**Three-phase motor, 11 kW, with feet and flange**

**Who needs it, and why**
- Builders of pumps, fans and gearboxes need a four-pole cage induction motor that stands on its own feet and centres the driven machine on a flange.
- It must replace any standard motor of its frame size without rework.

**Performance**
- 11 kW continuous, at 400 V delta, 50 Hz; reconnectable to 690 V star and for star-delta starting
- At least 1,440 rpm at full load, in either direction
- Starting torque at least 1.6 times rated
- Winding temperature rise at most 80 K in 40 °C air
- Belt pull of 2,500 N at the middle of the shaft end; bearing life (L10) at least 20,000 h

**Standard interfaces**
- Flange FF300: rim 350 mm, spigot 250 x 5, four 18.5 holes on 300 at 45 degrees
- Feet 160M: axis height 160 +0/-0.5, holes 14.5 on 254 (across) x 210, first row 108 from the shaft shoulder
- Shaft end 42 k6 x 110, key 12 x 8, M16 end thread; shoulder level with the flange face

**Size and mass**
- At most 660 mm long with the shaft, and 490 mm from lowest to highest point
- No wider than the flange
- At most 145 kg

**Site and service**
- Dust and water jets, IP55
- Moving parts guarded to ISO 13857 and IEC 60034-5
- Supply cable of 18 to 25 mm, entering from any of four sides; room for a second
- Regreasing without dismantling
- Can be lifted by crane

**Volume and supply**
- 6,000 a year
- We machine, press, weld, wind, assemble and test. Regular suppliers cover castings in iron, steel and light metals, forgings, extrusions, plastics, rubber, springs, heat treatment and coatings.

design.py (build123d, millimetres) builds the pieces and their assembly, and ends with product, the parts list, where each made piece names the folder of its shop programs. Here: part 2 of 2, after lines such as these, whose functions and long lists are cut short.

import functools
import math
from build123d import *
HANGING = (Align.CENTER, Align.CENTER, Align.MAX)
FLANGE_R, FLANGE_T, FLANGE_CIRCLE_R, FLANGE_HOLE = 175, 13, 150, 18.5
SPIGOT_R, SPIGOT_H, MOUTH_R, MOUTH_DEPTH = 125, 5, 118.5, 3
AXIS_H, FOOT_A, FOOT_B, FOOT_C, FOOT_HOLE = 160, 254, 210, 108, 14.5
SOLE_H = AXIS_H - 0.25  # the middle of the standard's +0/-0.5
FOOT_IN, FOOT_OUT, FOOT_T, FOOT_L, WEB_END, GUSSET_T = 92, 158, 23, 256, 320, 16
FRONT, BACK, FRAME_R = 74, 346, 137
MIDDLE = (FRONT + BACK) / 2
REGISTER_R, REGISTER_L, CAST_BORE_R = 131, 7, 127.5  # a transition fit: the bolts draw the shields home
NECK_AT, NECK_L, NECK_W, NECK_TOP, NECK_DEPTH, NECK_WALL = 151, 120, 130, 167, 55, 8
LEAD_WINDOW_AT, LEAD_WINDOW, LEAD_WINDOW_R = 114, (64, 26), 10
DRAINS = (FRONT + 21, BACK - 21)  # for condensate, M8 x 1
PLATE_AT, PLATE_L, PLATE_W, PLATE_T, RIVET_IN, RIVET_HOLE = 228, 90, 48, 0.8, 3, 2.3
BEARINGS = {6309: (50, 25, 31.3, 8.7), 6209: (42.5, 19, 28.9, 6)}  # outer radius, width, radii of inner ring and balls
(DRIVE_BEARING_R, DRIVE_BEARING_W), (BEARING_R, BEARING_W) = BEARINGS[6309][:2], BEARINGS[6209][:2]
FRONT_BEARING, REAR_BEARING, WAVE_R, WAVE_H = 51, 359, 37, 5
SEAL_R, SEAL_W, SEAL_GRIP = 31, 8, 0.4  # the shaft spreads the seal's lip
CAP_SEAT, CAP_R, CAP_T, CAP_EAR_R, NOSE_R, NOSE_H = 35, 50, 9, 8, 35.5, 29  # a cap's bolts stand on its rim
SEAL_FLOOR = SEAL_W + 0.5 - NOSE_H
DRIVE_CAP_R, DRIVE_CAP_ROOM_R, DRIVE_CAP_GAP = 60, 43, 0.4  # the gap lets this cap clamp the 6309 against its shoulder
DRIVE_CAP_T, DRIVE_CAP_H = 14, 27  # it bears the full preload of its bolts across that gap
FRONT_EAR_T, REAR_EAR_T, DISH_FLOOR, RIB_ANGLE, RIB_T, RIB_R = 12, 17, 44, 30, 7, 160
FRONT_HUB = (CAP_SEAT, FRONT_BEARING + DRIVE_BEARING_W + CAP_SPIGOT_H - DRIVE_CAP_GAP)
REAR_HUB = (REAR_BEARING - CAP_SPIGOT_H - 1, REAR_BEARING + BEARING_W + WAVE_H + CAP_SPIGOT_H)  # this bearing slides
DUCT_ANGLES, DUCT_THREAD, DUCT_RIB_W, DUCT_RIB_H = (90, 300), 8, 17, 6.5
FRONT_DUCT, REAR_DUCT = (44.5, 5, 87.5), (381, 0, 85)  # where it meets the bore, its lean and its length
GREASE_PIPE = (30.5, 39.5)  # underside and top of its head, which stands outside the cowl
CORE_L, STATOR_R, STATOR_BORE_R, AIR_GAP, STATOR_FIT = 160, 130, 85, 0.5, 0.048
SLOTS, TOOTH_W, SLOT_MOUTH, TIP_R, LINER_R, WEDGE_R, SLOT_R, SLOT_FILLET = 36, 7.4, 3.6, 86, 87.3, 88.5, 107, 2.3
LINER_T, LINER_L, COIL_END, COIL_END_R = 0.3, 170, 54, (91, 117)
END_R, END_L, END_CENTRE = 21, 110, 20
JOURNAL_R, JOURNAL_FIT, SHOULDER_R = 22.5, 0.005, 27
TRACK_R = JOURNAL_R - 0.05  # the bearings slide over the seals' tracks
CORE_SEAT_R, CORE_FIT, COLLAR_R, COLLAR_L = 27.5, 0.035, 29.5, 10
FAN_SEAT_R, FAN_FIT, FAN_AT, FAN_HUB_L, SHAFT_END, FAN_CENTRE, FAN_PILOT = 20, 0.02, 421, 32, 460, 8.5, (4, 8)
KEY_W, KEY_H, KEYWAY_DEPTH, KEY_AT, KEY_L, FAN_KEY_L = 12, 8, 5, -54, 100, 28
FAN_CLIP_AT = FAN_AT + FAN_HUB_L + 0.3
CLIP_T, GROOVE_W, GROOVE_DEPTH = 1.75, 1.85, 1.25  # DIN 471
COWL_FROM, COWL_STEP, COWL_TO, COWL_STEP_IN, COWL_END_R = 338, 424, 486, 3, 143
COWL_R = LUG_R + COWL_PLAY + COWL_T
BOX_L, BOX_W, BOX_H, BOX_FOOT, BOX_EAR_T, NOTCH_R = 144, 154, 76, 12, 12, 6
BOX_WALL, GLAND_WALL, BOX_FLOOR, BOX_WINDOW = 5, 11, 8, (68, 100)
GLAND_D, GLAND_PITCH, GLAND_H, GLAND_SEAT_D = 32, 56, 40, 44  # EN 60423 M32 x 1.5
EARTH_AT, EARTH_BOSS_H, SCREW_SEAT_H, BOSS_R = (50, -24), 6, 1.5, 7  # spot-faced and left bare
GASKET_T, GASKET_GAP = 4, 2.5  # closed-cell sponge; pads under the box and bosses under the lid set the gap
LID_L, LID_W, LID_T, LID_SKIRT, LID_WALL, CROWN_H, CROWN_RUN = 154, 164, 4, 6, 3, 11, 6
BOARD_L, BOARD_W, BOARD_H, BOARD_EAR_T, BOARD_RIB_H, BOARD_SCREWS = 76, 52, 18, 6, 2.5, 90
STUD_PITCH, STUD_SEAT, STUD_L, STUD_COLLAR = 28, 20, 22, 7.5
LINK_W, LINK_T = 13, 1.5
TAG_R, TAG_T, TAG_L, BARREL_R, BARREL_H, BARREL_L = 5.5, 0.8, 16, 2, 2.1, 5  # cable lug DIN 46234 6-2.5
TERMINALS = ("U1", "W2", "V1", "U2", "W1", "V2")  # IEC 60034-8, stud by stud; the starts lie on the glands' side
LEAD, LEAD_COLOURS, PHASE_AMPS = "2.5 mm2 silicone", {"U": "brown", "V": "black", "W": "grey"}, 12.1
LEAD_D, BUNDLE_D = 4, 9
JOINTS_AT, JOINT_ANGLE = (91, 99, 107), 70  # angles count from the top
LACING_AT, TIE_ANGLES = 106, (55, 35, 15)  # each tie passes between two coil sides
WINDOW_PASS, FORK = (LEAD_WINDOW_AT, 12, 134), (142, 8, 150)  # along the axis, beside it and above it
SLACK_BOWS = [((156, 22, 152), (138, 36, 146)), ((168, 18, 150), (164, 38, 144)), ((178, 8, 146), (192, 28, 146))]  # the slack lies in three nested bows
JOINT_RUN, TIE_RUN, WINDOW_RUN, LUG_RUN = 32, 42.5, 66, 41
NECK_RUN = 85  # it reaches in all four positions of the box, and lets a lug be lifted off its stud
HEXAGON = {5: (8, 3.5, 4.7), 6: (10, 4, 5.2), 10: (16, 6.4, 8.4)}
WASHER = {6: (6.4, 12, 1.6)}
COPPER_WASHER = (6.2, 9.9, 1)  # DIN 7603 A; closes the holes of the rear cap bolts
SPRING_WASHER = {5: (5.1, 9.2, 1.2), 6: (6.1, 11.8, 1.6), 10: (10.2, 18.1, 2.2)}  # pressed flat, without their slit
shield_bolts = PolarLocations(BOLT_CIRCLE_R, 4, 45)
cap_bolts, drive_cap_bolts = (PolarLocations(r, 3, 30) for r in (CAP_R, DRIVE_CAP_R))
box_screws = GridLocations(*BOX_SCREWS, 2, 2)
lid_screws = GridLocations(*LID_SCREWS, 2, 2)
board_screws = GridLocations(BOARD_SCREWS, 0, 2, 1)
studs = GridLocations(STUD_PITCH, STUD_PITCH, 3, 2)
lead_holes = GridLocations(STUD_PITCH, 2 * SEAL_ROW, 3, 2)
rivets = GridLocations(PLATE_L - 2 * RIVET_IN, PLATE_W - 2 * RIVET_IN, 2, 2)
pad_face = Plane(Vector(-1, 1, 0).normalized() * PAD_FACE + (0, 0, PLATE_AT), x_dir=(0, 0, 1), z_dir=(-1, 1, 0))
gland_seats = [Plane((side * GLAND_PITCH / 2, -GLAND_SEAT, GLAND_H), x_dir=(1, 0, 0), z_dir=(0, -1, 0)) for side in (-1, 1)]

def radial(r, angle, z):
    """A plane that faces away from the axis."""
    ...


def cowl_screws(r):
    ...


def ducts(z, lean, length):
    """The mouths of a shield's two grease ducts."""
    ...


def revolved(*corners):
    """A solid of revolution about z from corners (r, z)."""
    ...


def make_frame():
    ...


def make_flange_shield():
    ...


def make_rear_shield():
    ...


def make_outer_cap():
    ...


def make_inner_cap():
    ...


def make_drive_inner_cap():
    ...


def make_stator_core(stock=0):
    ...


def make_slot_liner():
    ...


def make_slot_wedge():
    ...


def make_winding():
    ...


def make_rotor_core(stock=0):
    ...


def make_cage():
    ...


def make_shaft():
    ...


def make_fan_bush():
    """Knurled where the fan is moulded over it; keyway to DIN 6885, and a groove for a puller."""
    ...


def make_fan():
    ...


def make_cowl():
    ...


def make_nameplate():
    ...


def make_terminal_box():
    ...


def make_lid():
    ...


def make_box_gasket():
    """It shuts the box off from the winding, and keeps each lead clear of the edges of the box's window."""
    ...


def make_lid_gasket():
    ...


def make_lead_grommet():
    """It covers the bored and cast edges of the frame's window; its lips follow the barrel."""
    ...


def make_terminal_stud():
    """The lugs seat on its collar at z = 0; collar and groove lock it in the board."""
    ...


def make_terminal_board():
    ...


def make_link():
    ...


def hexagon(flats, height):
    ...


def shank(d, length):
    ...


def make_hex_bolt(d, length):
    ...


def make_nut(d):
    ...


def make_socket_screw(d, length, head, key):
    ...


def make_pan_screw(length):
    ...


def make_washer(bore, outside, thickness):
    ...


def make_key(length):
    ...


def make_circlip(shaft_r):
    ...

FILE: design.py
def make_bearing_ring(number, outer):
    """The outer ring carries the row of balls, which runs in the inner ring's raceway."""
    r, width, inner_r, ball_r = BEARINGS[number]
    with BuildPart() as ring:
        add(revolved((inner_r + 0.3, 0), (r, 0, 1), (r, width, 1), (inner_r + 0.3, width)) if outer else make_washer(2 * JOURNAL_R, 2 * inner_r, width))
        with Locations((0, 0, width / 2)):
            Torus((JOURNAL_R + r) / 2, ball_r if outer else ball_r + 0.04, mode=Mode.ADD if outer else Mode.SUBTRACT)
    return ring.part


def make_wave_washer():
    # It stands higher than its room, and so loads the rear bearing's outer ring; drawn nearly as fitted
    sheet = 0.8
    rise = (WAVE_H + 0.3 - sheet) / 2
    turns = [math.radians(10 * k) for k in range(36)]
    rims = [Edge.make_spline([(r * math.cos(a), r * math.sin(a), rise + rise * math.cos(4 * a)) for a in turns], periodic=True) for r in (WAVE_R, BEARING_R - 0.3)]
    with BuildPart() as washer:
        extrude(Face.make_surface_from_curves(*rims), amount=sheet, dir=(0, 0, 1))
    return washer.part


def make_shaft_seal():
    """Its open side, with the garter spring, faces the weather; grease lies between and behind its two lips."""
    r = JOURNAL_R
    with BuildPart() as seal:
        add(revolved((SEAL_R - 0.6, 0), (SEAL_R, 0.8), (SEAL_R, SEAL_W - 0.8), (SEAL_R - 0.6, SEAL_W), (SEAL_R - 2.2, SEAL_W), (SEAL_R - 2.2, 2.2), (r + 2.4, 2.2), (r + 2.4, 7.6),
                     (r + 1.8, 7.6), (r - SEAL_GRIP, 5.8), (r + 1.6, 2.2), (TRACK_R, 0.8), (TRACK_R, 0.3), (r + 1.8, 0)))
        with Locations((0, 0, 6)):
            Torus(r + 2.9, 0.9)
    return seal.part


def make_grease_fitting(*head):
    top = head[-1][1]
    with BuildPart() as fitting:
        with BuildSketch():
            RegularPolygon(9 / 2, 6, major_radius=False, rotation=30)
        extrude(amount=3)
        add([shank(8, 5.5), revolved((0, 3), *head)])
        add([revolved((0, low), (r, low), (r, high), (0, high)) for r, low, high in ((1.25, -5.5, 3), (1, top - 0.5, top))], mode=Mode.SUBTRACT)
        with Locations((0, 0, top - 0.9)):
            Sphere(0.9)
    return fitting.part


def make_drain_plug():
    with BuildPart() as plug:
        Cone(8 / 2 - 8 / 64, 8 / 2 + 8 / 64, 8, align=HANGING)  # the thread tapers 1:16
        chamfer(plug.edges().filter_by(GeomType.CIRCLE), 0.6)
        with BuildSketch():
            RegularPolygon(4 / 2, 6, major_radius=False)
        extrude(amount=-4, mode=Mode.SUBTRACT)
    return plug.part


def make_grease_pipe():
    """It carries the rear nipple outside the cowl."""
    low, high = GREASE_PIPE
    with BuildPart() as pipe:
        add([Pos(Z=low) * hexagon(12, high - low), Pos(Z=low) * shank(8, low + 5.5)])
        add(revolved((0, -6), (1.5, -6), (1.5, high - 7), (8 / 2, high - 7), (8 / 2, high), (0, high)), mode=Mode.SUBTRACT)
    return pipe.part


def make_blanking_plug():
    # Its sealing ring lies under the head
    with BuildPart() as plug:
        add(revolved((0, 6), (12, 6), (20.5, 4.5, 1), (20.5, 0), (GLAND_D / 2, 0), (GLAND_D / 2, -10), (13, -10), (13, -1), (0, -1)))
        with Locations(Location((0, 0, 6), (0, 0, 20))):
            Box(2, 13, 5, mode=Mode.SUBTRACT)
    return plug.part


def make_cable_gland():
    with BuildPart() as gland:
        add(revolved((0, 36), (12.5, 36), (12.5, 40.5), (20.5, 40.5, 7), (20.5, 12), (19, 12), (19, 3), (21, 3), (21, 0), (GLAND_D / 2, 0), (GLAND_D / 2, -10), (12.5, -10), (12.5, 34), (0, 34)))
        with BuildPart():
            add([Pos(Z=3) * hexagon(43, 6), Pos(Z=12) * hexagon(41.2, 19)], rotation=(0, 0, 10))
            Hole(15)
    return gland.part


def make_cable_lug():
    with BuildPart() as lug:
        with BuildSketch():
            Circle(TAG_R)
            Rectangle(TAG_L - BARREL_L + 1, 1.7 * BARREL_R, align=(Align.MIN, Align.CENTER))
            Circle(6.5 / 2, mode=Mode.SUBTRACT)
        extrude(amount=TAG_T)
        with BuildSketch(Plane.YZ.offset(TAG_L)):  # the barrel, with the strands crimped in it
            with Locations((0, BARREL_H)):
                Circle(BARREL_R)
        extrude(amount=-BARREL_L)
    return lug.part


def make_rivet():
    return revolved((0, 1.2), (1.75, 1.2, 1.1), (1.75, 0), (1, 0), (1, -5.4), (0.75, -6), (0, -6))


if __name__ == "__main__":
    motor = Plane((0, 0, FLANGE_R), x_dir=(0, 1, 0), z_dir=(1, 0, 0)).location  # the flange's rim is the lowest point

    def at(z, back=False):
        """A place on the axis; back turns the piece toward the drive end."""
        return motor * Location((0, 0, z), (0, 180 * back, 0))

    def around(seat, places, piece, lift=0):
        return [seat * place * Pos(Z=lift) * piece for place in places]

    box = Pos(NECK_AT, 0, FLANGE_R + NECK_TOP + GASKET_GAP)
    board, lid, earth = box * Pos(Z=BOX_FLOOR), box * Pos(Z=BOX_H + GASKET_GAP), box * Pos(*EARTH_AT, BOX_FLOOR + EARTH_BOSS_H)
    squeeze = Pos(Z=-(GASKET_T + GASKET_GAP) / 2)
    ears = [at(FRONT - FRONT_EAR_T, True), at(BACK + REAR_EAR_T)]
    outer_caps = [at(FRONT_HUB[0]), at(REAR_HUB[1], True)]
    cap_faces = [at(FRONT_HUB[0] - CAP_T, True), at(REAR_HUB[1] + CAP_T)]
    drive_cap_seat = FRONT_HUB[1] + DRIVE_CAP_GAP
    inlets, outlets = zip(*[[mouth.location for mouth in ducts(*duct)] for duct in (FRONT_DUCT, REAR_DUCT)])
    cowl_seats = [seat.location for seat in cowl_screws(COWL_R)]
    lugs = [Location(stud.position, (0, 0, math.copysign(90, stud.position.Y))) for stud in studs]
    links = [Location((k * STUD_PITCH, 0, 0), (0, 0, 90)) for k in (-1, 0, 1)]  # delta: U1-W2, V1-U2, W1-V2
    plain_t, lock_t = WASHER[6][2], SPRING_WASHER[6][2]
    link_seat = STUD_SEAT + TAG_T + plain_t + HEXAGON[6][2]  # a first nut holds the winding's lug; links and supply go under a second
    washer_seats, nut_seats = (STUD_SEAT + TAG_T, link_seat + LINK_T), (STUD_SEAT + TAG_T + plain_t, link_seat + LINK_T + plain_t + lock_t)
    outer_cap, seal, washer, nut = make_outer_cap(), make_shaft_seal(), make_washer(*WASHER[6]), make_nut(6)
    shield_bolt, front_cap_bolt, clip = make_hex_bolt(10, 35), make_hex_bolt(6, 20), make_circlip(JOURNAL_R)
    shield_washer, lock_washer = make_washer(*SPRING_WASHER[10]), make_washer(*SPRING_WASHER[6])
    nipple = make_grease_fitting((3, 3), (2.45, 4.4), (2.45, 5.8), (3.25, 6.8), (3.25, 7.9), (1.6, 10.5), (0, 10.5))
    relief_valve = make_grease_fitting((3.5, 3), (3.5, 7, 1), (0, 7))

    assembly = Compound(children=[
        motor * make_frame(),  # Frame-1
        motor * make_flange_shield(),  # Flange shield-1
        motor * make_rear_shield(),  # Rear shield-1
        *[bolt for ear in ears for bolt in around(ear, shield_bolts, shield_bolt, SPRING_WASHER[10][2])],  # Shield bolt
        *[ring for ear in ears for ring in around(ear, shield_bolts, shield_washer)],  # Shield spring washer
        *[place * outer_cap for place in outer_caps],  # Outer cap
        at(drive_cap_seat, True) * make_drive_inner_cap(),  # Drive inner cap-1
        at(REAR_HUB[0]) * make_inner_cap(),  # Inner cap-1
        *around(cap_faces[0], cap_bolts, front_cap_bolt, lock_t),  # Front cap bolt
        *around(cap_faces[0], cap_bolts, lock_washer),  # Front cap spring washer
        *around(at(drive_cap_seat + DRIVE_CAP_T), drive_cap_bolts, make_hex_bolt(6, 25), lock_t),  # Inner cap bolt
        *around(at(drive_cap_seat + DRIVE_CAP_T), drive_cap_bolts, lock_washer),  # Inner cap spring washer
        *around(cap_faces[1], cap_bolts, make_hex_bolt(6, 55), COPPER_WASHER[2]),  # Cap bolt, thread lock
        *around(cap_faces[1], cap_bolts, make_washer(*COPPER_WASHER)),  # Cap sealing washer
        *[place * Pos(Z=SEAL_FLOOR) * Rot(X=180) * seal for place in outer_caps],  # Shaft seal
        *[motor * place * Pos(Z=lift + 0.5) * nipple for place, lift in zip(inlets, (0, GREASE_PIPE[1]))],  # Grease nipple
        *around(motor, outlets, relief_valve, 0.5),  # Grease relief valve
        *around(motor, [radial(FRAME_R, 270, z).location for z in DRAINS], make_drain_plug(), 2),  # Drain plug
        at(FRONT_BEARING) * make_bearing_ring(6309, True),  # Drive bearing outer ring-1
        at(FRONT_BEARING) * make_bearing_ring(6309, False),  # Drive bearing inner ring-1
        at(REAR_BEARING) * make_bearing_ring(6209, True),  # Bearing outer ring-1
        at(REAR_BEARING) * make_bearing_ring(6209, False),  # Bearing inner ring-1
        *[at(z) * clip for z in (FRONT_BEARING - CLIP_T, REAR_BEARING + BEARING_W)],  # Bearing circlip
        at(REAR_BEARING + BEARING_W) * make_wave_washer(),  # Wave washer-1
        at(MIDDLE) * make_stator_core(),  # Stator core-1
        *around(at(MIDDLE), PolarLocations(0, SLOTS), make_slot_liner()),  # Slot liner
        *around(at(MIDDLE), PolarLocations(0, SLOTS), make_slot_wedge()),  # Slot wedge
        at(MIDDLE) * make_winding(),  # Winding-1
        at(LEAD_WINDOW_AT) * make_lead_grommet(),  # Lead grommet-1
        motor * make_shaft(),  # Shaft-1
        at(MIDDLE) * make_rotor_core(),  # Rotor core-1
        at(MIDDLE) * make_cage(),  # Cage-1
        motor * radial(END_R - KEYWAY_DEPTH, 90, KEY_AT).location * make_key(KEY_L),  # Drive key-1
        motor * radial(FAN_SEAT_R - KEYWAY_DEPTH, 90, FAN_AT + FAN_HUB_L / 2).location * make_key(FAN_KEY_L),  # Fan key-1
        at(FAN_AT) * Rot(Z=90) * make_fan_bush(),  # Fan bush-1
        at(FAN_AT) * make_fan(),  # Fan-1
        at(FAN_CLIP_AT) * make_circlip(FAN_SEAT_R),  # Fan circlip-1
        motor * make_cowl(),  # Cowl-1
        *around(motor, cowl_seats, make_pan_screw(10), lock_t),  # Cowl screw
        *around(motor, cowl_seats, lock_washer),  # Cowl spring washer
        motor * inlets[1] * Pos(Z=0.5) * make_grease_pipe(),  # Grease pipe-1
        motor * pad_face.location * make_nameplate(),  # Nameplate-1
        *around(motor * pad_face.location, rivets, make_rivet(), PLATE_T),  # Rivet
        box * squeeze * make_box_gasket(),  # Box gasket-1
        box * make_terminal_box(),  # Terminal box-1
        *around(board, box_screws, lock_washer, SCREW_SEAT_H),  # Box spring washer
        *around(board, box_screws, make_socket_screw(6, 25, 10, 5), SCREW_SEAT_H + lock_t),  # Box screw
        board * make_terminal_board(),  # Terminal board-1
        *around(board, board_screws, make_washer(*SPRING_WASHER[5]), BOARD_EAR_T),  # Board spring washer
        *around(board, board_screws, make_socket_screw(5, 16, 8.5, 4), BOARD_EAR_T + SPRING_WASHER[5][2]),  # Board screw
        *around(board, studs, make_terminal_stud(), STUD_SEAT),  # Terminal stud
        *around(board, lugs, make_cable_lug(), STUD_SEAT),  # Cable lug
        *around(board, links, make_link(), link_seat),  # Link
        *[ring for z in washer_seats for ring in around(board, studs, washer, z)],  # Terminal washer
        *around(board, studs, lock_washer, nut_seats[1] - lock_t),  # Terminal spring washer
        *[copy for z in nut_seats for copy in around(board, studs, nut, z)],  # Terminal nut
        earth * washer,  # Earth washer-1
        earth * Pos(Z=plain_t) * lock_washer,  # Earth spring washer-1
        earth * Pos(Z=plain_t + lock_t) * make_pan_screw(16),  # Earth screw-1
        box * gland_seats[0].location * make_blanking_plug(),  # Blanking plug-1
        box * gland_seats[1].location * make_cable_gland(),  # Cable gland-1
        lid * squeeze * make_lid_gasket(),  # Lid gasket-1
        lid * make_lid(),  # Lid-1
        *around(lid, lid_screws, make_washer(*SPRING_WASHER[5]), LID_T),  # Lid spring washer
        *around(lid, lid_screws, make_hex_bolt(5, 20), LID_T + SPRING_WASHER[5][2]),  # Lid screw
    ])

    def made(folder, material, finish):
        return {"folder": folder, "material": material, "finish": finish}

    def bought(name, material, finish, grams, **more):
        return {"bought": name, "material": material, "finish": finish, "grams": grams, **more}

    def copies(name, first, last=None):
        return [f"{name}-{k}" for k in (range(first, last + 1) if last else range(1, first + 1))]

    def put(names, way, travel):
        return {"put": names if isinstance(names, list) else [names], "from": way, "travel": travel}

    def fit(r, z, size):
        return {"at": [r, 0, z], "size": size}

    def beside(side, x, across, up):
        """A point on the near (-1) or far (1) side of the axis."""
        return [x, side * across, FLANGE_R + up]

    def on_coil_end(side, angle, d, x):
        """Where a wire or bundle lies on the coil end, and its way toward the top."""
        r, sin, cos = COIL_END_R[1] + d / 2, math.sin(math.radians(angle)), math.cos(math.radians(angle))
        return beside(side, x, r * sin, r * cos), [0, -side * cos, sin]

    def stator_leads():
        """Six leads from the coil tails to the studs, laced on before the stator is varnished."""
        ends, holds, runs, wires = {}, {}, [], []
        for side, group, number, sleeve in ((-1, "starts", 1, "white sleeve"), (1, "finishes", 2, "yellow sleeve")):
            joints = {f"{phase}{number}": on_coil_end(side, JOINT_ANGLE, LEAD_D, x)[0] for phase, x in zip(LEAD_COLOURS, JOINTS_AT)}
            place, way = on_coil_end(side, JOINT_ANGLE, LEAD_D, JOINTS_AT[1])
            ends[group] = {"on": "Winding-1", "by": "weld", "at": place, "out": way, "pins": joints}
            via, fork = [group], f"{group} fork"
            for k, angle in enumerate(TIE_ANGLES, 1):
                place, way = on_coil_end(side, angle, BUNDLE_D, LACING_AT)
                holds[f"{group} tie {k}"] = {"tie": "Winding-1", "at": place, "along": way}
                via += [JOINT_RUN if k == 1 else TIE_RUN, f"{group} tie {k}"]
            holds[fork] = {"at": beside(side, *FORK), "along": AFT, "after": "Lead grommet-1"}
            runs.append({"via": [*via, WINDOW_RUN, beside(side, *WINDOW_PASS), fork], "cover": sleeve})
            for name, bow in zip(sorted(joints, key=TERMINALS.index), SLACK_BOWS):
                k = TERMINALS.index(name)
                hole, barrel = box * lead_holes.locations[k] * Pos(Z=-GASKET_GAP / 2), board * lugs[k] * Pos(TAG_L, 0, STUD_SEAT + BARREL_H)
                holds[f"{name} seal"] = {"by": "Box gasket-1", "at": list(hole.position), "along": UP, "after": "Box gasket-1"}
                ends[name] = {"on": f"Terminal stud-{k + 1}", "drawn": f"Cable lug-{k + 1}", "by": "ring M6", "at": list(barrel.position), "out": [0, side, 0],
                              "after": f"Cable lug-{k + 1}", "fitted_in_place": True, "keyed": f"marker {name}"}
                runs.append([fork, NECK_RUN, *[beside(side, *point) for point in bow], f"{name} seal", LUG_RUN, name])
                wires.append([name, f"{group}.{name}", f"{name}.1", f"{LEAD} {LEAD_COLOURS[name[0]]}", PHASE_AMPS])
        return {"name": "Stator leads", "after": f"Slot wedge-{SLOTS}", "ends": ends, "holds": holds, "runs": runs, "wires": wires}

    BLUE = "#0a5cc2 paint"
    FORE, AFT, UP, DOWN, NEAR = [-1, 0, 0], [1, 0, 0], [0, 0, 1], [0, 0, -1], [0, -1, 0]
    gland_thread = [{"male": True, "d": GLAND_D, "pitch": 1.5, "from": [0, 0, 0], "to": [0, 0, -10]}]
    grease_thread = [{"male": True, "d": 8, "pitch": 1, "from": [0, 0, -5.5], "to": [0, 0, 0]}]
    drain_thread = [{"male": True, "d": 8, "pitch": 1, "taper": "1:16", "from": [0, 0, 0], "to": [0, 0, -8]}]
    duct_ways = [list((motor * mouth).z_axis.direction) for mouth in (inlets[0], *outlets)]
    diagonals = [[0, y, z] for y, z in ((1, 1), (-1, 1), (-1, -1), (1, -1))]
    front_bolts = [[0, -y, z] for _, y, z in diagonals]

    product = {
        "name": "Three-phase induction motor, IEC 160M, foot and flange mounted",
        "yearly": 6000,
        "pieces": {
            "Frame": made("frame", "cast iron", BLUE),
            "Flange shield": made("flange_shield", "cast iron", BLUE),
            "Rear shield": made("rear_shield", "cast iron", BLUE),
            "Outer cap": made("outer_cap", "cast iron", BLUE),
            "Inner cap": made("inner_cap", "cast iron", "cast iron"),
            "Drive inner cap": made("drive_inner_cap", "cast iron", "cast iron"),
            "Stator core": made("stator_core", "electrical steel M400-50A", "dark grey steel"),
            "Slot liner": made("slot_liner", "polyester film", "white plastic"),
            "Slot wedge": made("slot_wedge", "pultruded GRP", "#b9a95a plastic"),
            "Winding": made("winding", "copper winding", "copper"),
            "Lead grommet": made("lead_grommet", "silicone", "#a8432c rubber"),
            "Shaft": made("shaft", "steel C45", "bright steel"),
            "Rotor core": made("rotor_core", "electrical steel M400-50A", "dark grey steel"),
            "Cage": made("cage", "aluminium A380", "aluminium"),
            "Fan": made("fan", "PP", "black plastic"),
            "Fan bush": made("fan_bush", "aluminium 6061-T6", "aluminium"),
            "Cowl": made("cowl", "steel DC01", BLUE),
            "Nameplate": made("nameplate", "aluminium 1050-H14", "aluminium"),
            "Terminal box": made("terminal_box", "cast iron", BLUE),
            "Lid": made("lid", "aluminium A380", BLUE),
            "Box gasket": made("box_gasket", "foam", "black rubber"),
            "Lid gasket": made("lid_gasket", "foam", "black rubber"),
            "Terminal board": made("terminal_board", "BMC", "#e6dfcc plastic"),
            "Terminal stud": made("terminal_stud", "brass C260", "brass"),
            "Link": made("link", "brass C260", "brass"),
            "Drive bearing outer ring": {"bought": "BEARING 6309"},  # both bearings are open, with C3 play; balls and cage go with the outer ring
            "Drive bearing inner ring": {"bought": "BEARING 6309"},
            "Bearing outer ring": {"bought": "BEARING 6209"},
            "Bearing inner ring": {"bought": "BEARING 6209"},
            "Bearing circlip": bought("shaft circlip DIN 471 45 x 1.75, groove 42.5 x 1.85", "spring steel", "blackened steel", 7, flexible=True),
            "Fan circlip": bought("shaft circlip DIN 471 40 x 1.75, groove 37.5 x 1.85", "spring steel", "blackened steel", 6, flexible=True),
            "Wave washer": bought("wave spring washer for bearing 6209, 84.4 x 74 x 0.8, free height 7, 250 N at 5", "spring steel", "bright steel", 8, flexible=True),
            "Shaft seal": bought("rotary shaft seal 45 x 62 x 8, type AS, nbr", "rubber", "black rubber", 25),
            "Grease nipple": bought("grease nipple M8x1, DIN 71412 A, straight", "zinc steel", "zinc steel", 4.4, threads=grease_thread),
            "Grease relief valve": bought("grease relief fitting M8x1, opens at 0.1 bar", "zinc steel", "zinc steel", 4, threads=grease_thread),
            "Drain plug": bought("taper screw plug DIN906 M8x1, steel, hexagon socket 4", "mild steel S235", "zinc steel", 2.5, threads=drain_thread),
            "Drive key": bought("parallel key DIN6885 A 12 x 8 x 100, steel C45", "steel C45", "bright steel", 73),
            "Fan key": bought("parallel key DIN6885 A 12 x 8 x 28, steel C45", "steel C45", "bright steel", 19),
            "Shield bolt": {"bought": "ISO4017 M10x35", "finish": BLUE},  # blue bolts and washers get their coat on the assembled motor
            "Shield spring washer": bought("spring lock washer M10, DIN 127 B, 10.2 x 18.1 x 2.2", "zinc steel", BLUE, 2.6),
            "Front cap bolt": {"bought": "ISO4017 M6x20", "finish": BLUE},
            "Front cap spring washer": bought("spring lock washer M6, DIN 127 B, 6.1 x 11.8 x 1.6", "zinc steel", BLUE, 0.8),
            "Inner cap bolt": {"bought": "ISO4017 M6x25", "finish": "zinc steel"},
            "Cap bolt, thread lock": {"bought": "ISO4017 M6x55", "finish": BLUE},
            "Cap sealing washer": bought("sealing washer DIN 7603 A 6 x 10 x 1, soft copper", "copper", BLUE, 0.42),
            "Cowl screw": {"bought": "ISO7045 M6x10", "finish": "zinc steel"},
            **{f"{place} spring washer": bought("spring lock washer M6, DIN 127 B, 6.1 x 11.8 x 1.6", "zinc steel", "zinc steel", 0.8) for place in ("Inner cap", "Cowl", "Box", "Terminal", "Earth")},
            "Grease pipe": bought("grease nipple extension M8x1, male to female, round stem 8, hexagon 12, 45 long", "zinc steel", "zinc steel", 18,
                                  threads=[*grease_thread, {"male": False, "d": 8, "pitch": 1, "from": [0, 0, GREASE_PIPE[1] - 7], "to": [0, 0, GREASE_PIPE[1]]}]),
            "Rivet": bought("grooved pin 2 x 6, round head, steel, ISO 8746", "mild steel", "zinc steel", 0.2),
            "Box screw": {"bought": "ISO4762 M6x25"},
            "Board screw": {"bought": "ISO4762 M5x16"},
            **{f"{place} spring washer": bought("spring lock washer M5, DIN 127 B, 5.1 x 9.2 x 1.2", "zinc steel", "zinc steel", 0.4) for place in ("Board", "Lid")},
            "Terminal nut": {"bought": "ISO4032 M6", "material": "brass", "finish": "brass"},
            "Terminal washer": {"bought": "ISO7089 M6", "material": "brass", "finish": "brass"},
            "Cable lug": bought("crimp cable lug DIN 46234 6-2.5, ring terminal M6, 1.5 to 2.5 mm2", "copper", "tin", 1.1),
            "Earth screw": {"bought": "ISO7045 M6x16", "finish": "zinc steel"},
            "Earth washer": {"bought": "ISO7089 M6", "finish": "zinc steel"},
            "Blanking plug": bought("blanking plug M32 x 1.5, nylon, IP68", "pa6", "black plastic", 8, threads=gland_thread),
            "Cable gland": bought("cable gland M32 x 1.5, cable 18 to 25 mm, nylon, IP68, with dust disc", "pa6", "black plastic", 45, threads=gland_thread),
            "Lid screw": {"bought": "ISO4017 M5x20", "finish": "zinc steel"},
        },
        "bodies": {
            "frame": ["Frame-1"],
            "rotor": ["Shaft-1", "Rotor core-1", "Cage-1", "Drive key-1", "Fan key-1", "Fan bush-1", "Fan-1", "Fan circlip-1", "Drive bearing inner ring-1", "Bearing inner ring-1", *copies("Bearing circlip", 2)],
        },
        "joins": [
            ["Stator core-1", "Frame-1", "press"], ["Rotor core-1", "Shaft-1", "press"],  # shrink fits: frame and rotor core go on hot
            ["Cage-1", "Rotor core-1", "overmould"], ["Fan-1", "Fan bush-1", "overmould"],
            *[[name, "Shaft-1", "press"] for name in ("Drive bearing inner ring-1", "Bearing inner ring-1", "Fan bush-1")],
            *[[f"Shaft seal-{k}", f"Outer cap-{k}", "press"] for k in (1, 2)],
            *[[liner, "Stator core-1", "glue"] for liner in copies("Slot liner", SLOTS)],  # liners, wedges and winding are bonded by the impregnating varnish
            *[[wedge, "Winding-1", "glue"] for wedge in copies("Slot wedge", SLOTS)],
            *[[liner, "Winding-1", "glue"] for liner in copies("Slot liner", SLOTS)],
            *[["Terminal board-1", stud, "overmould"] for stud in copies("Terminal stud", 6)],
            ["Drive key-1", "Shaft-1", "press"], ["Fan key-1", "Shaft-1", "press"], ["Lead grommet-1", "Frame-1", "snap"],
            *[[rivet, "Frame-1", "press"] for rivet in copies("Rivet", 4)],
        ],
        "joints": [{"name": "shaft", "type": "hinge", "on": "frame", "moves": "rotor", "at": [MIDDLE, 0, FLANGE_R], "axis": AFT}],
        "harnesses": [stator_leads()],  # the gland leaves the works shut: supply cable and earth core are the installer's
        "order": [
            {"put": ["Frame-1"]},
            {"group": "stator", "steps": [{"put": ["Stator core-1"]}, put(copies("Slot liner", SLOTS), FORE, 180), {"put": ["Winding-1"], "in_place": "wound"}, put(copies("Slot wedge", SLOTS), FORE, 230)]},
            put("@stator", FORE, 290), put("Lead grommet-1", UP, 50),  # the leads trail behind the stator, and are drawn up through the grommet once the frame is cool
            {"group": "rotor", "steps": [
                {"put": ["Rotor core-1"]}, put("Cage-1", AFT, 230), put("Shaft-1", AFT, 450),
                # The rotor is now trued and balanced on its journals; each bearing is packed with lithium grease as it goes on
                put("Inner cap-1", AFT, 140), put(["Bearing inner ring-1", "Bearing outer ring-1"], AFT, 110), put("Bearing circlip-2", AFT, 90),
                {"group": "drive end", "steps": [{"put": ["Flange shield-1"]}, put(["Drive bearing inner ring-1", "Drive bearing outer ring-1"], AFT, 40), put("Drive inner cap-1", AFT, 20),
                                                 put(copies("Inner cap spring washer", 3), AFT, 20), put(copies("Inner cap bolt", 3), AFT, 40)]},
                put("@drive end", FORE, 220), put("Bearing circlip-1", FORE, 170)]},  # a tube through the hub's mouth presses on the inner ring
            put("@rotor", FORE, 400), put("Rear shield-1", AFT, 130),  # the shields' and outer caps' seats are smeared with sealant
            *[{"put": [f"{name}-{k + 1}"], "path": [[-35, 0, 0], [40 * v for v in way]]} for k, way in enumerate(front_bolts) for name in ("Shield spring washer", "Shield bolt")],
            put(copies("Shield spring washer", 5, 8), AFT, 110), put(copies("Shield bolt", 5, 8), AFT, 140),
            put("Wave washer-1", AFT, 90),
            *[{"group": f"cap {k}", "steps": [{"put": [f"Outer cap-{k}"]}, put(f"Shaft seal-{k}", way, 40)]} for k, way in ((1, FORE), (2, AFT))],
            # A sleeve leads each seal's lip over keyway and groove, and a guide stud brings the rear inner cap's holes into line
            put("@cap 1", FORE, 160), put(copies("Front cap spring washer", 3), FORE, 140), put(copies("Front cap bolt", 3), FORE, 170),
            put("@cap 2", AFT, 90), put(copies("Cap sealing washer", 3), AFT, 70), put(copies("Cap bolt, thread lock", 3), AFT, 130),  # a drop of medium thread lock on each
            *[put(name, way, 20) for name, way in zip(["Grease nipple-1", *copies("Grease relief valve", 2)], duct_ways)], put(copies("Drain plug", 2), DOWN, 20),
            {"group": "fan", "steps": [{"put": ["Fan bush-1"]}, put("Fan-1", FORE, 50)]},  # the fan is moulded round its bush
            put("Fan key-1", UP, 20), put("@fan", AFT, 50), put("Fan circlip-1", AFT, 20), put("Cowl-1", AFT, 140),
            *[put(f"{name}-{k + 1}", way, 20) for k, way in enumerate(diagonals) for name in ("Cowl spring washer", "Cowl screw")],
            put("Grease pipe-1", UP, 50), put("Grease nipple-2", UP, 20),  # the pipe goes in through the cowl
            # Each lead is threaded through its hole in the gasket and gets its lug; the box's window passes over all six
            put("Box gasket-1", UP, 50), put("Terminal box-1", UP, 70), put(copies("Box spring washer", 4), UP, 80), put(copies("Box screw", 4), UP, 100),
            {"group": "board", "steps": [{"put": ["Terminal board-1"]}, put(copies("Terminal stud", 6), UP, 20)]},  # the board is moulded round the studs
            put("@board", UP, 80), put(copies("Board spring washer", 2), UP, 80), put(copies("Board screw", 2), UP, 90),
            put(copies("Cable lug", 6), UP, 60), put(copies("Terminal washer", 6), UP, 60), put(copies("Terminal nut", 6), UP, 60), put(copies("Link", 3), UP, 60),
            put(copies("Terminal washer", 7, 12), UP, 60), put(copies("Terminal spring washer", 6), UP, 60), put(copies("Terminal nut", 7, 12), UP, 60),
            put("Earth washer-1", UP, 80), put("Earth spring washer-1", UP, 80), put("Earth screw-1", UP, 90), put(["Blanking plug-1", "Cable gland-1"], NEAR, 20),
            put("Lid gasket-1", UP, 20), put("Lid-1", UP, 20), put(copies("Lid spring washer", 4), UP, 20), put(copies("Lid screw", 4), UP, 30),
            put("Nameplate-1", [0, -1, 1], 50), put(copies("Rivet", 4), [0, -1, 1], 50), put("Drive key-1", UP, 20),
        ],
        "show": [{"move": {"shaft": 360}, "seconds": 2}, {"move": {"shaft": 2160}, "seconds": 4, "steady": True}],
        "tolerances": {
            "Frame": {"datums": [[FRAME_R - 2, 0, FRONT], [REGISTER_R, 0, FRONT + 3]],
                      "features": [fit(REGISTER_R, FRONT + 3, "JS7"), fit(REGISTER_R, BACK - 3, "JS7"), fit(STATOR_R, MIDDLE, "JS7"),
                                   *[{"at": [side * (FOOT_OUT - 5), -SOLE_H, MIDDLE], "place": AXIS_H - SOLE_H} for side in (-1, 1)]]},
            "Stator core": {"features": [fit(STATOR_R + STATOR_FIT, 0, "js6")]},
            "Rotor core": {"features": [fit(CORE_SEAT_R, 0, "JS6")]},
            "Flange shield": {"features": [fit(SPIGOT_R, -2, "js6"), fit(REGISTER_R, FRONT + 3, "js6"), fit(DRIVE_BEARING_R, FRONT_BEARING + 5, "H7")]},
            "Fan bush": {"features": [fit(-FAN_SEAT_R, FAN_HUB_L / 2, "JS7")]},
            "Rear shield": {"features": [fit(REGISTER_R, BACK - 3, "js6"), fit(BEARING_R, REAR_BEARING, "H7")]},
            "Shaft": {"features": [fit(END_R + JOURNAL_FIT, KEY_AT, "js6"), fit(CORE_SEAT_R + CORE_FIT, MIDDLE, "js6"), fit(FAN_SEAT_R + FAN_FIT, FAN_AT + 10, "js6"),
                                   *[fit(JOURNAL_R + JOURNAL_FIT, z + BEARING_W / 2, "js5") for z in (FRONT_BEARING, REAR_BEARING)]]},
        },
        "fills": [{"in": cap, "of": "lithium grease", "litres": litres} for cap, litres in (("Outer cap-1", 0.04), ("Outer cap-2", 0.025))],  # each bearing, and half the room behind its seal
        "stands": False,  # the flange reaches below the feet, which are bolted to a base
        "mounted": ["Frame-1"],

        "spec": {
            "volts": 400, "watts": 11000, "ip": 55, "rpm": 1460, "grams": 129000,  # watts at the shaft; fuses and overload relay are in the starter
            "size": [END_L + COWL_TO, 2 * FLANGE_R, 438],
            "mates": [["Flange shield-1", "IEC 160 B5 motor", [0, 0, FLANGE_R], AFT], ["Frame-1", "IEC 160M feet", [FOOT_C + FOOT_B / 2, 0, FLANGE_R - SOLE_H], UP],
                      ["Shaft-1", "keyed shaft 42", [KEY_AT, 0, FLANGE_R], AFT], ["Shaft-1", "shaft seat 6209"], ["Flange shield-1", "housing seat 6309"], ["Rear shield-1", "housing seat 6209"]],
            "flows": [{"of": "grease", "bar": 0.1, "bore": 3, **{end: list((motor * mouth * Pos(Z=-DUCT_THREAD)).position) for end, mouth in zip(("in", "out"), pair)}} for pair in zip(inlets, outlets)],
            "loads": [{"joint": "shaft", "newton_metres": 72}, {"on": "Shaft-1", "newtons": 2500, "way": DOWN, "at": [-END_L / 2, 0, FLANGE_R]}],
        },
    }
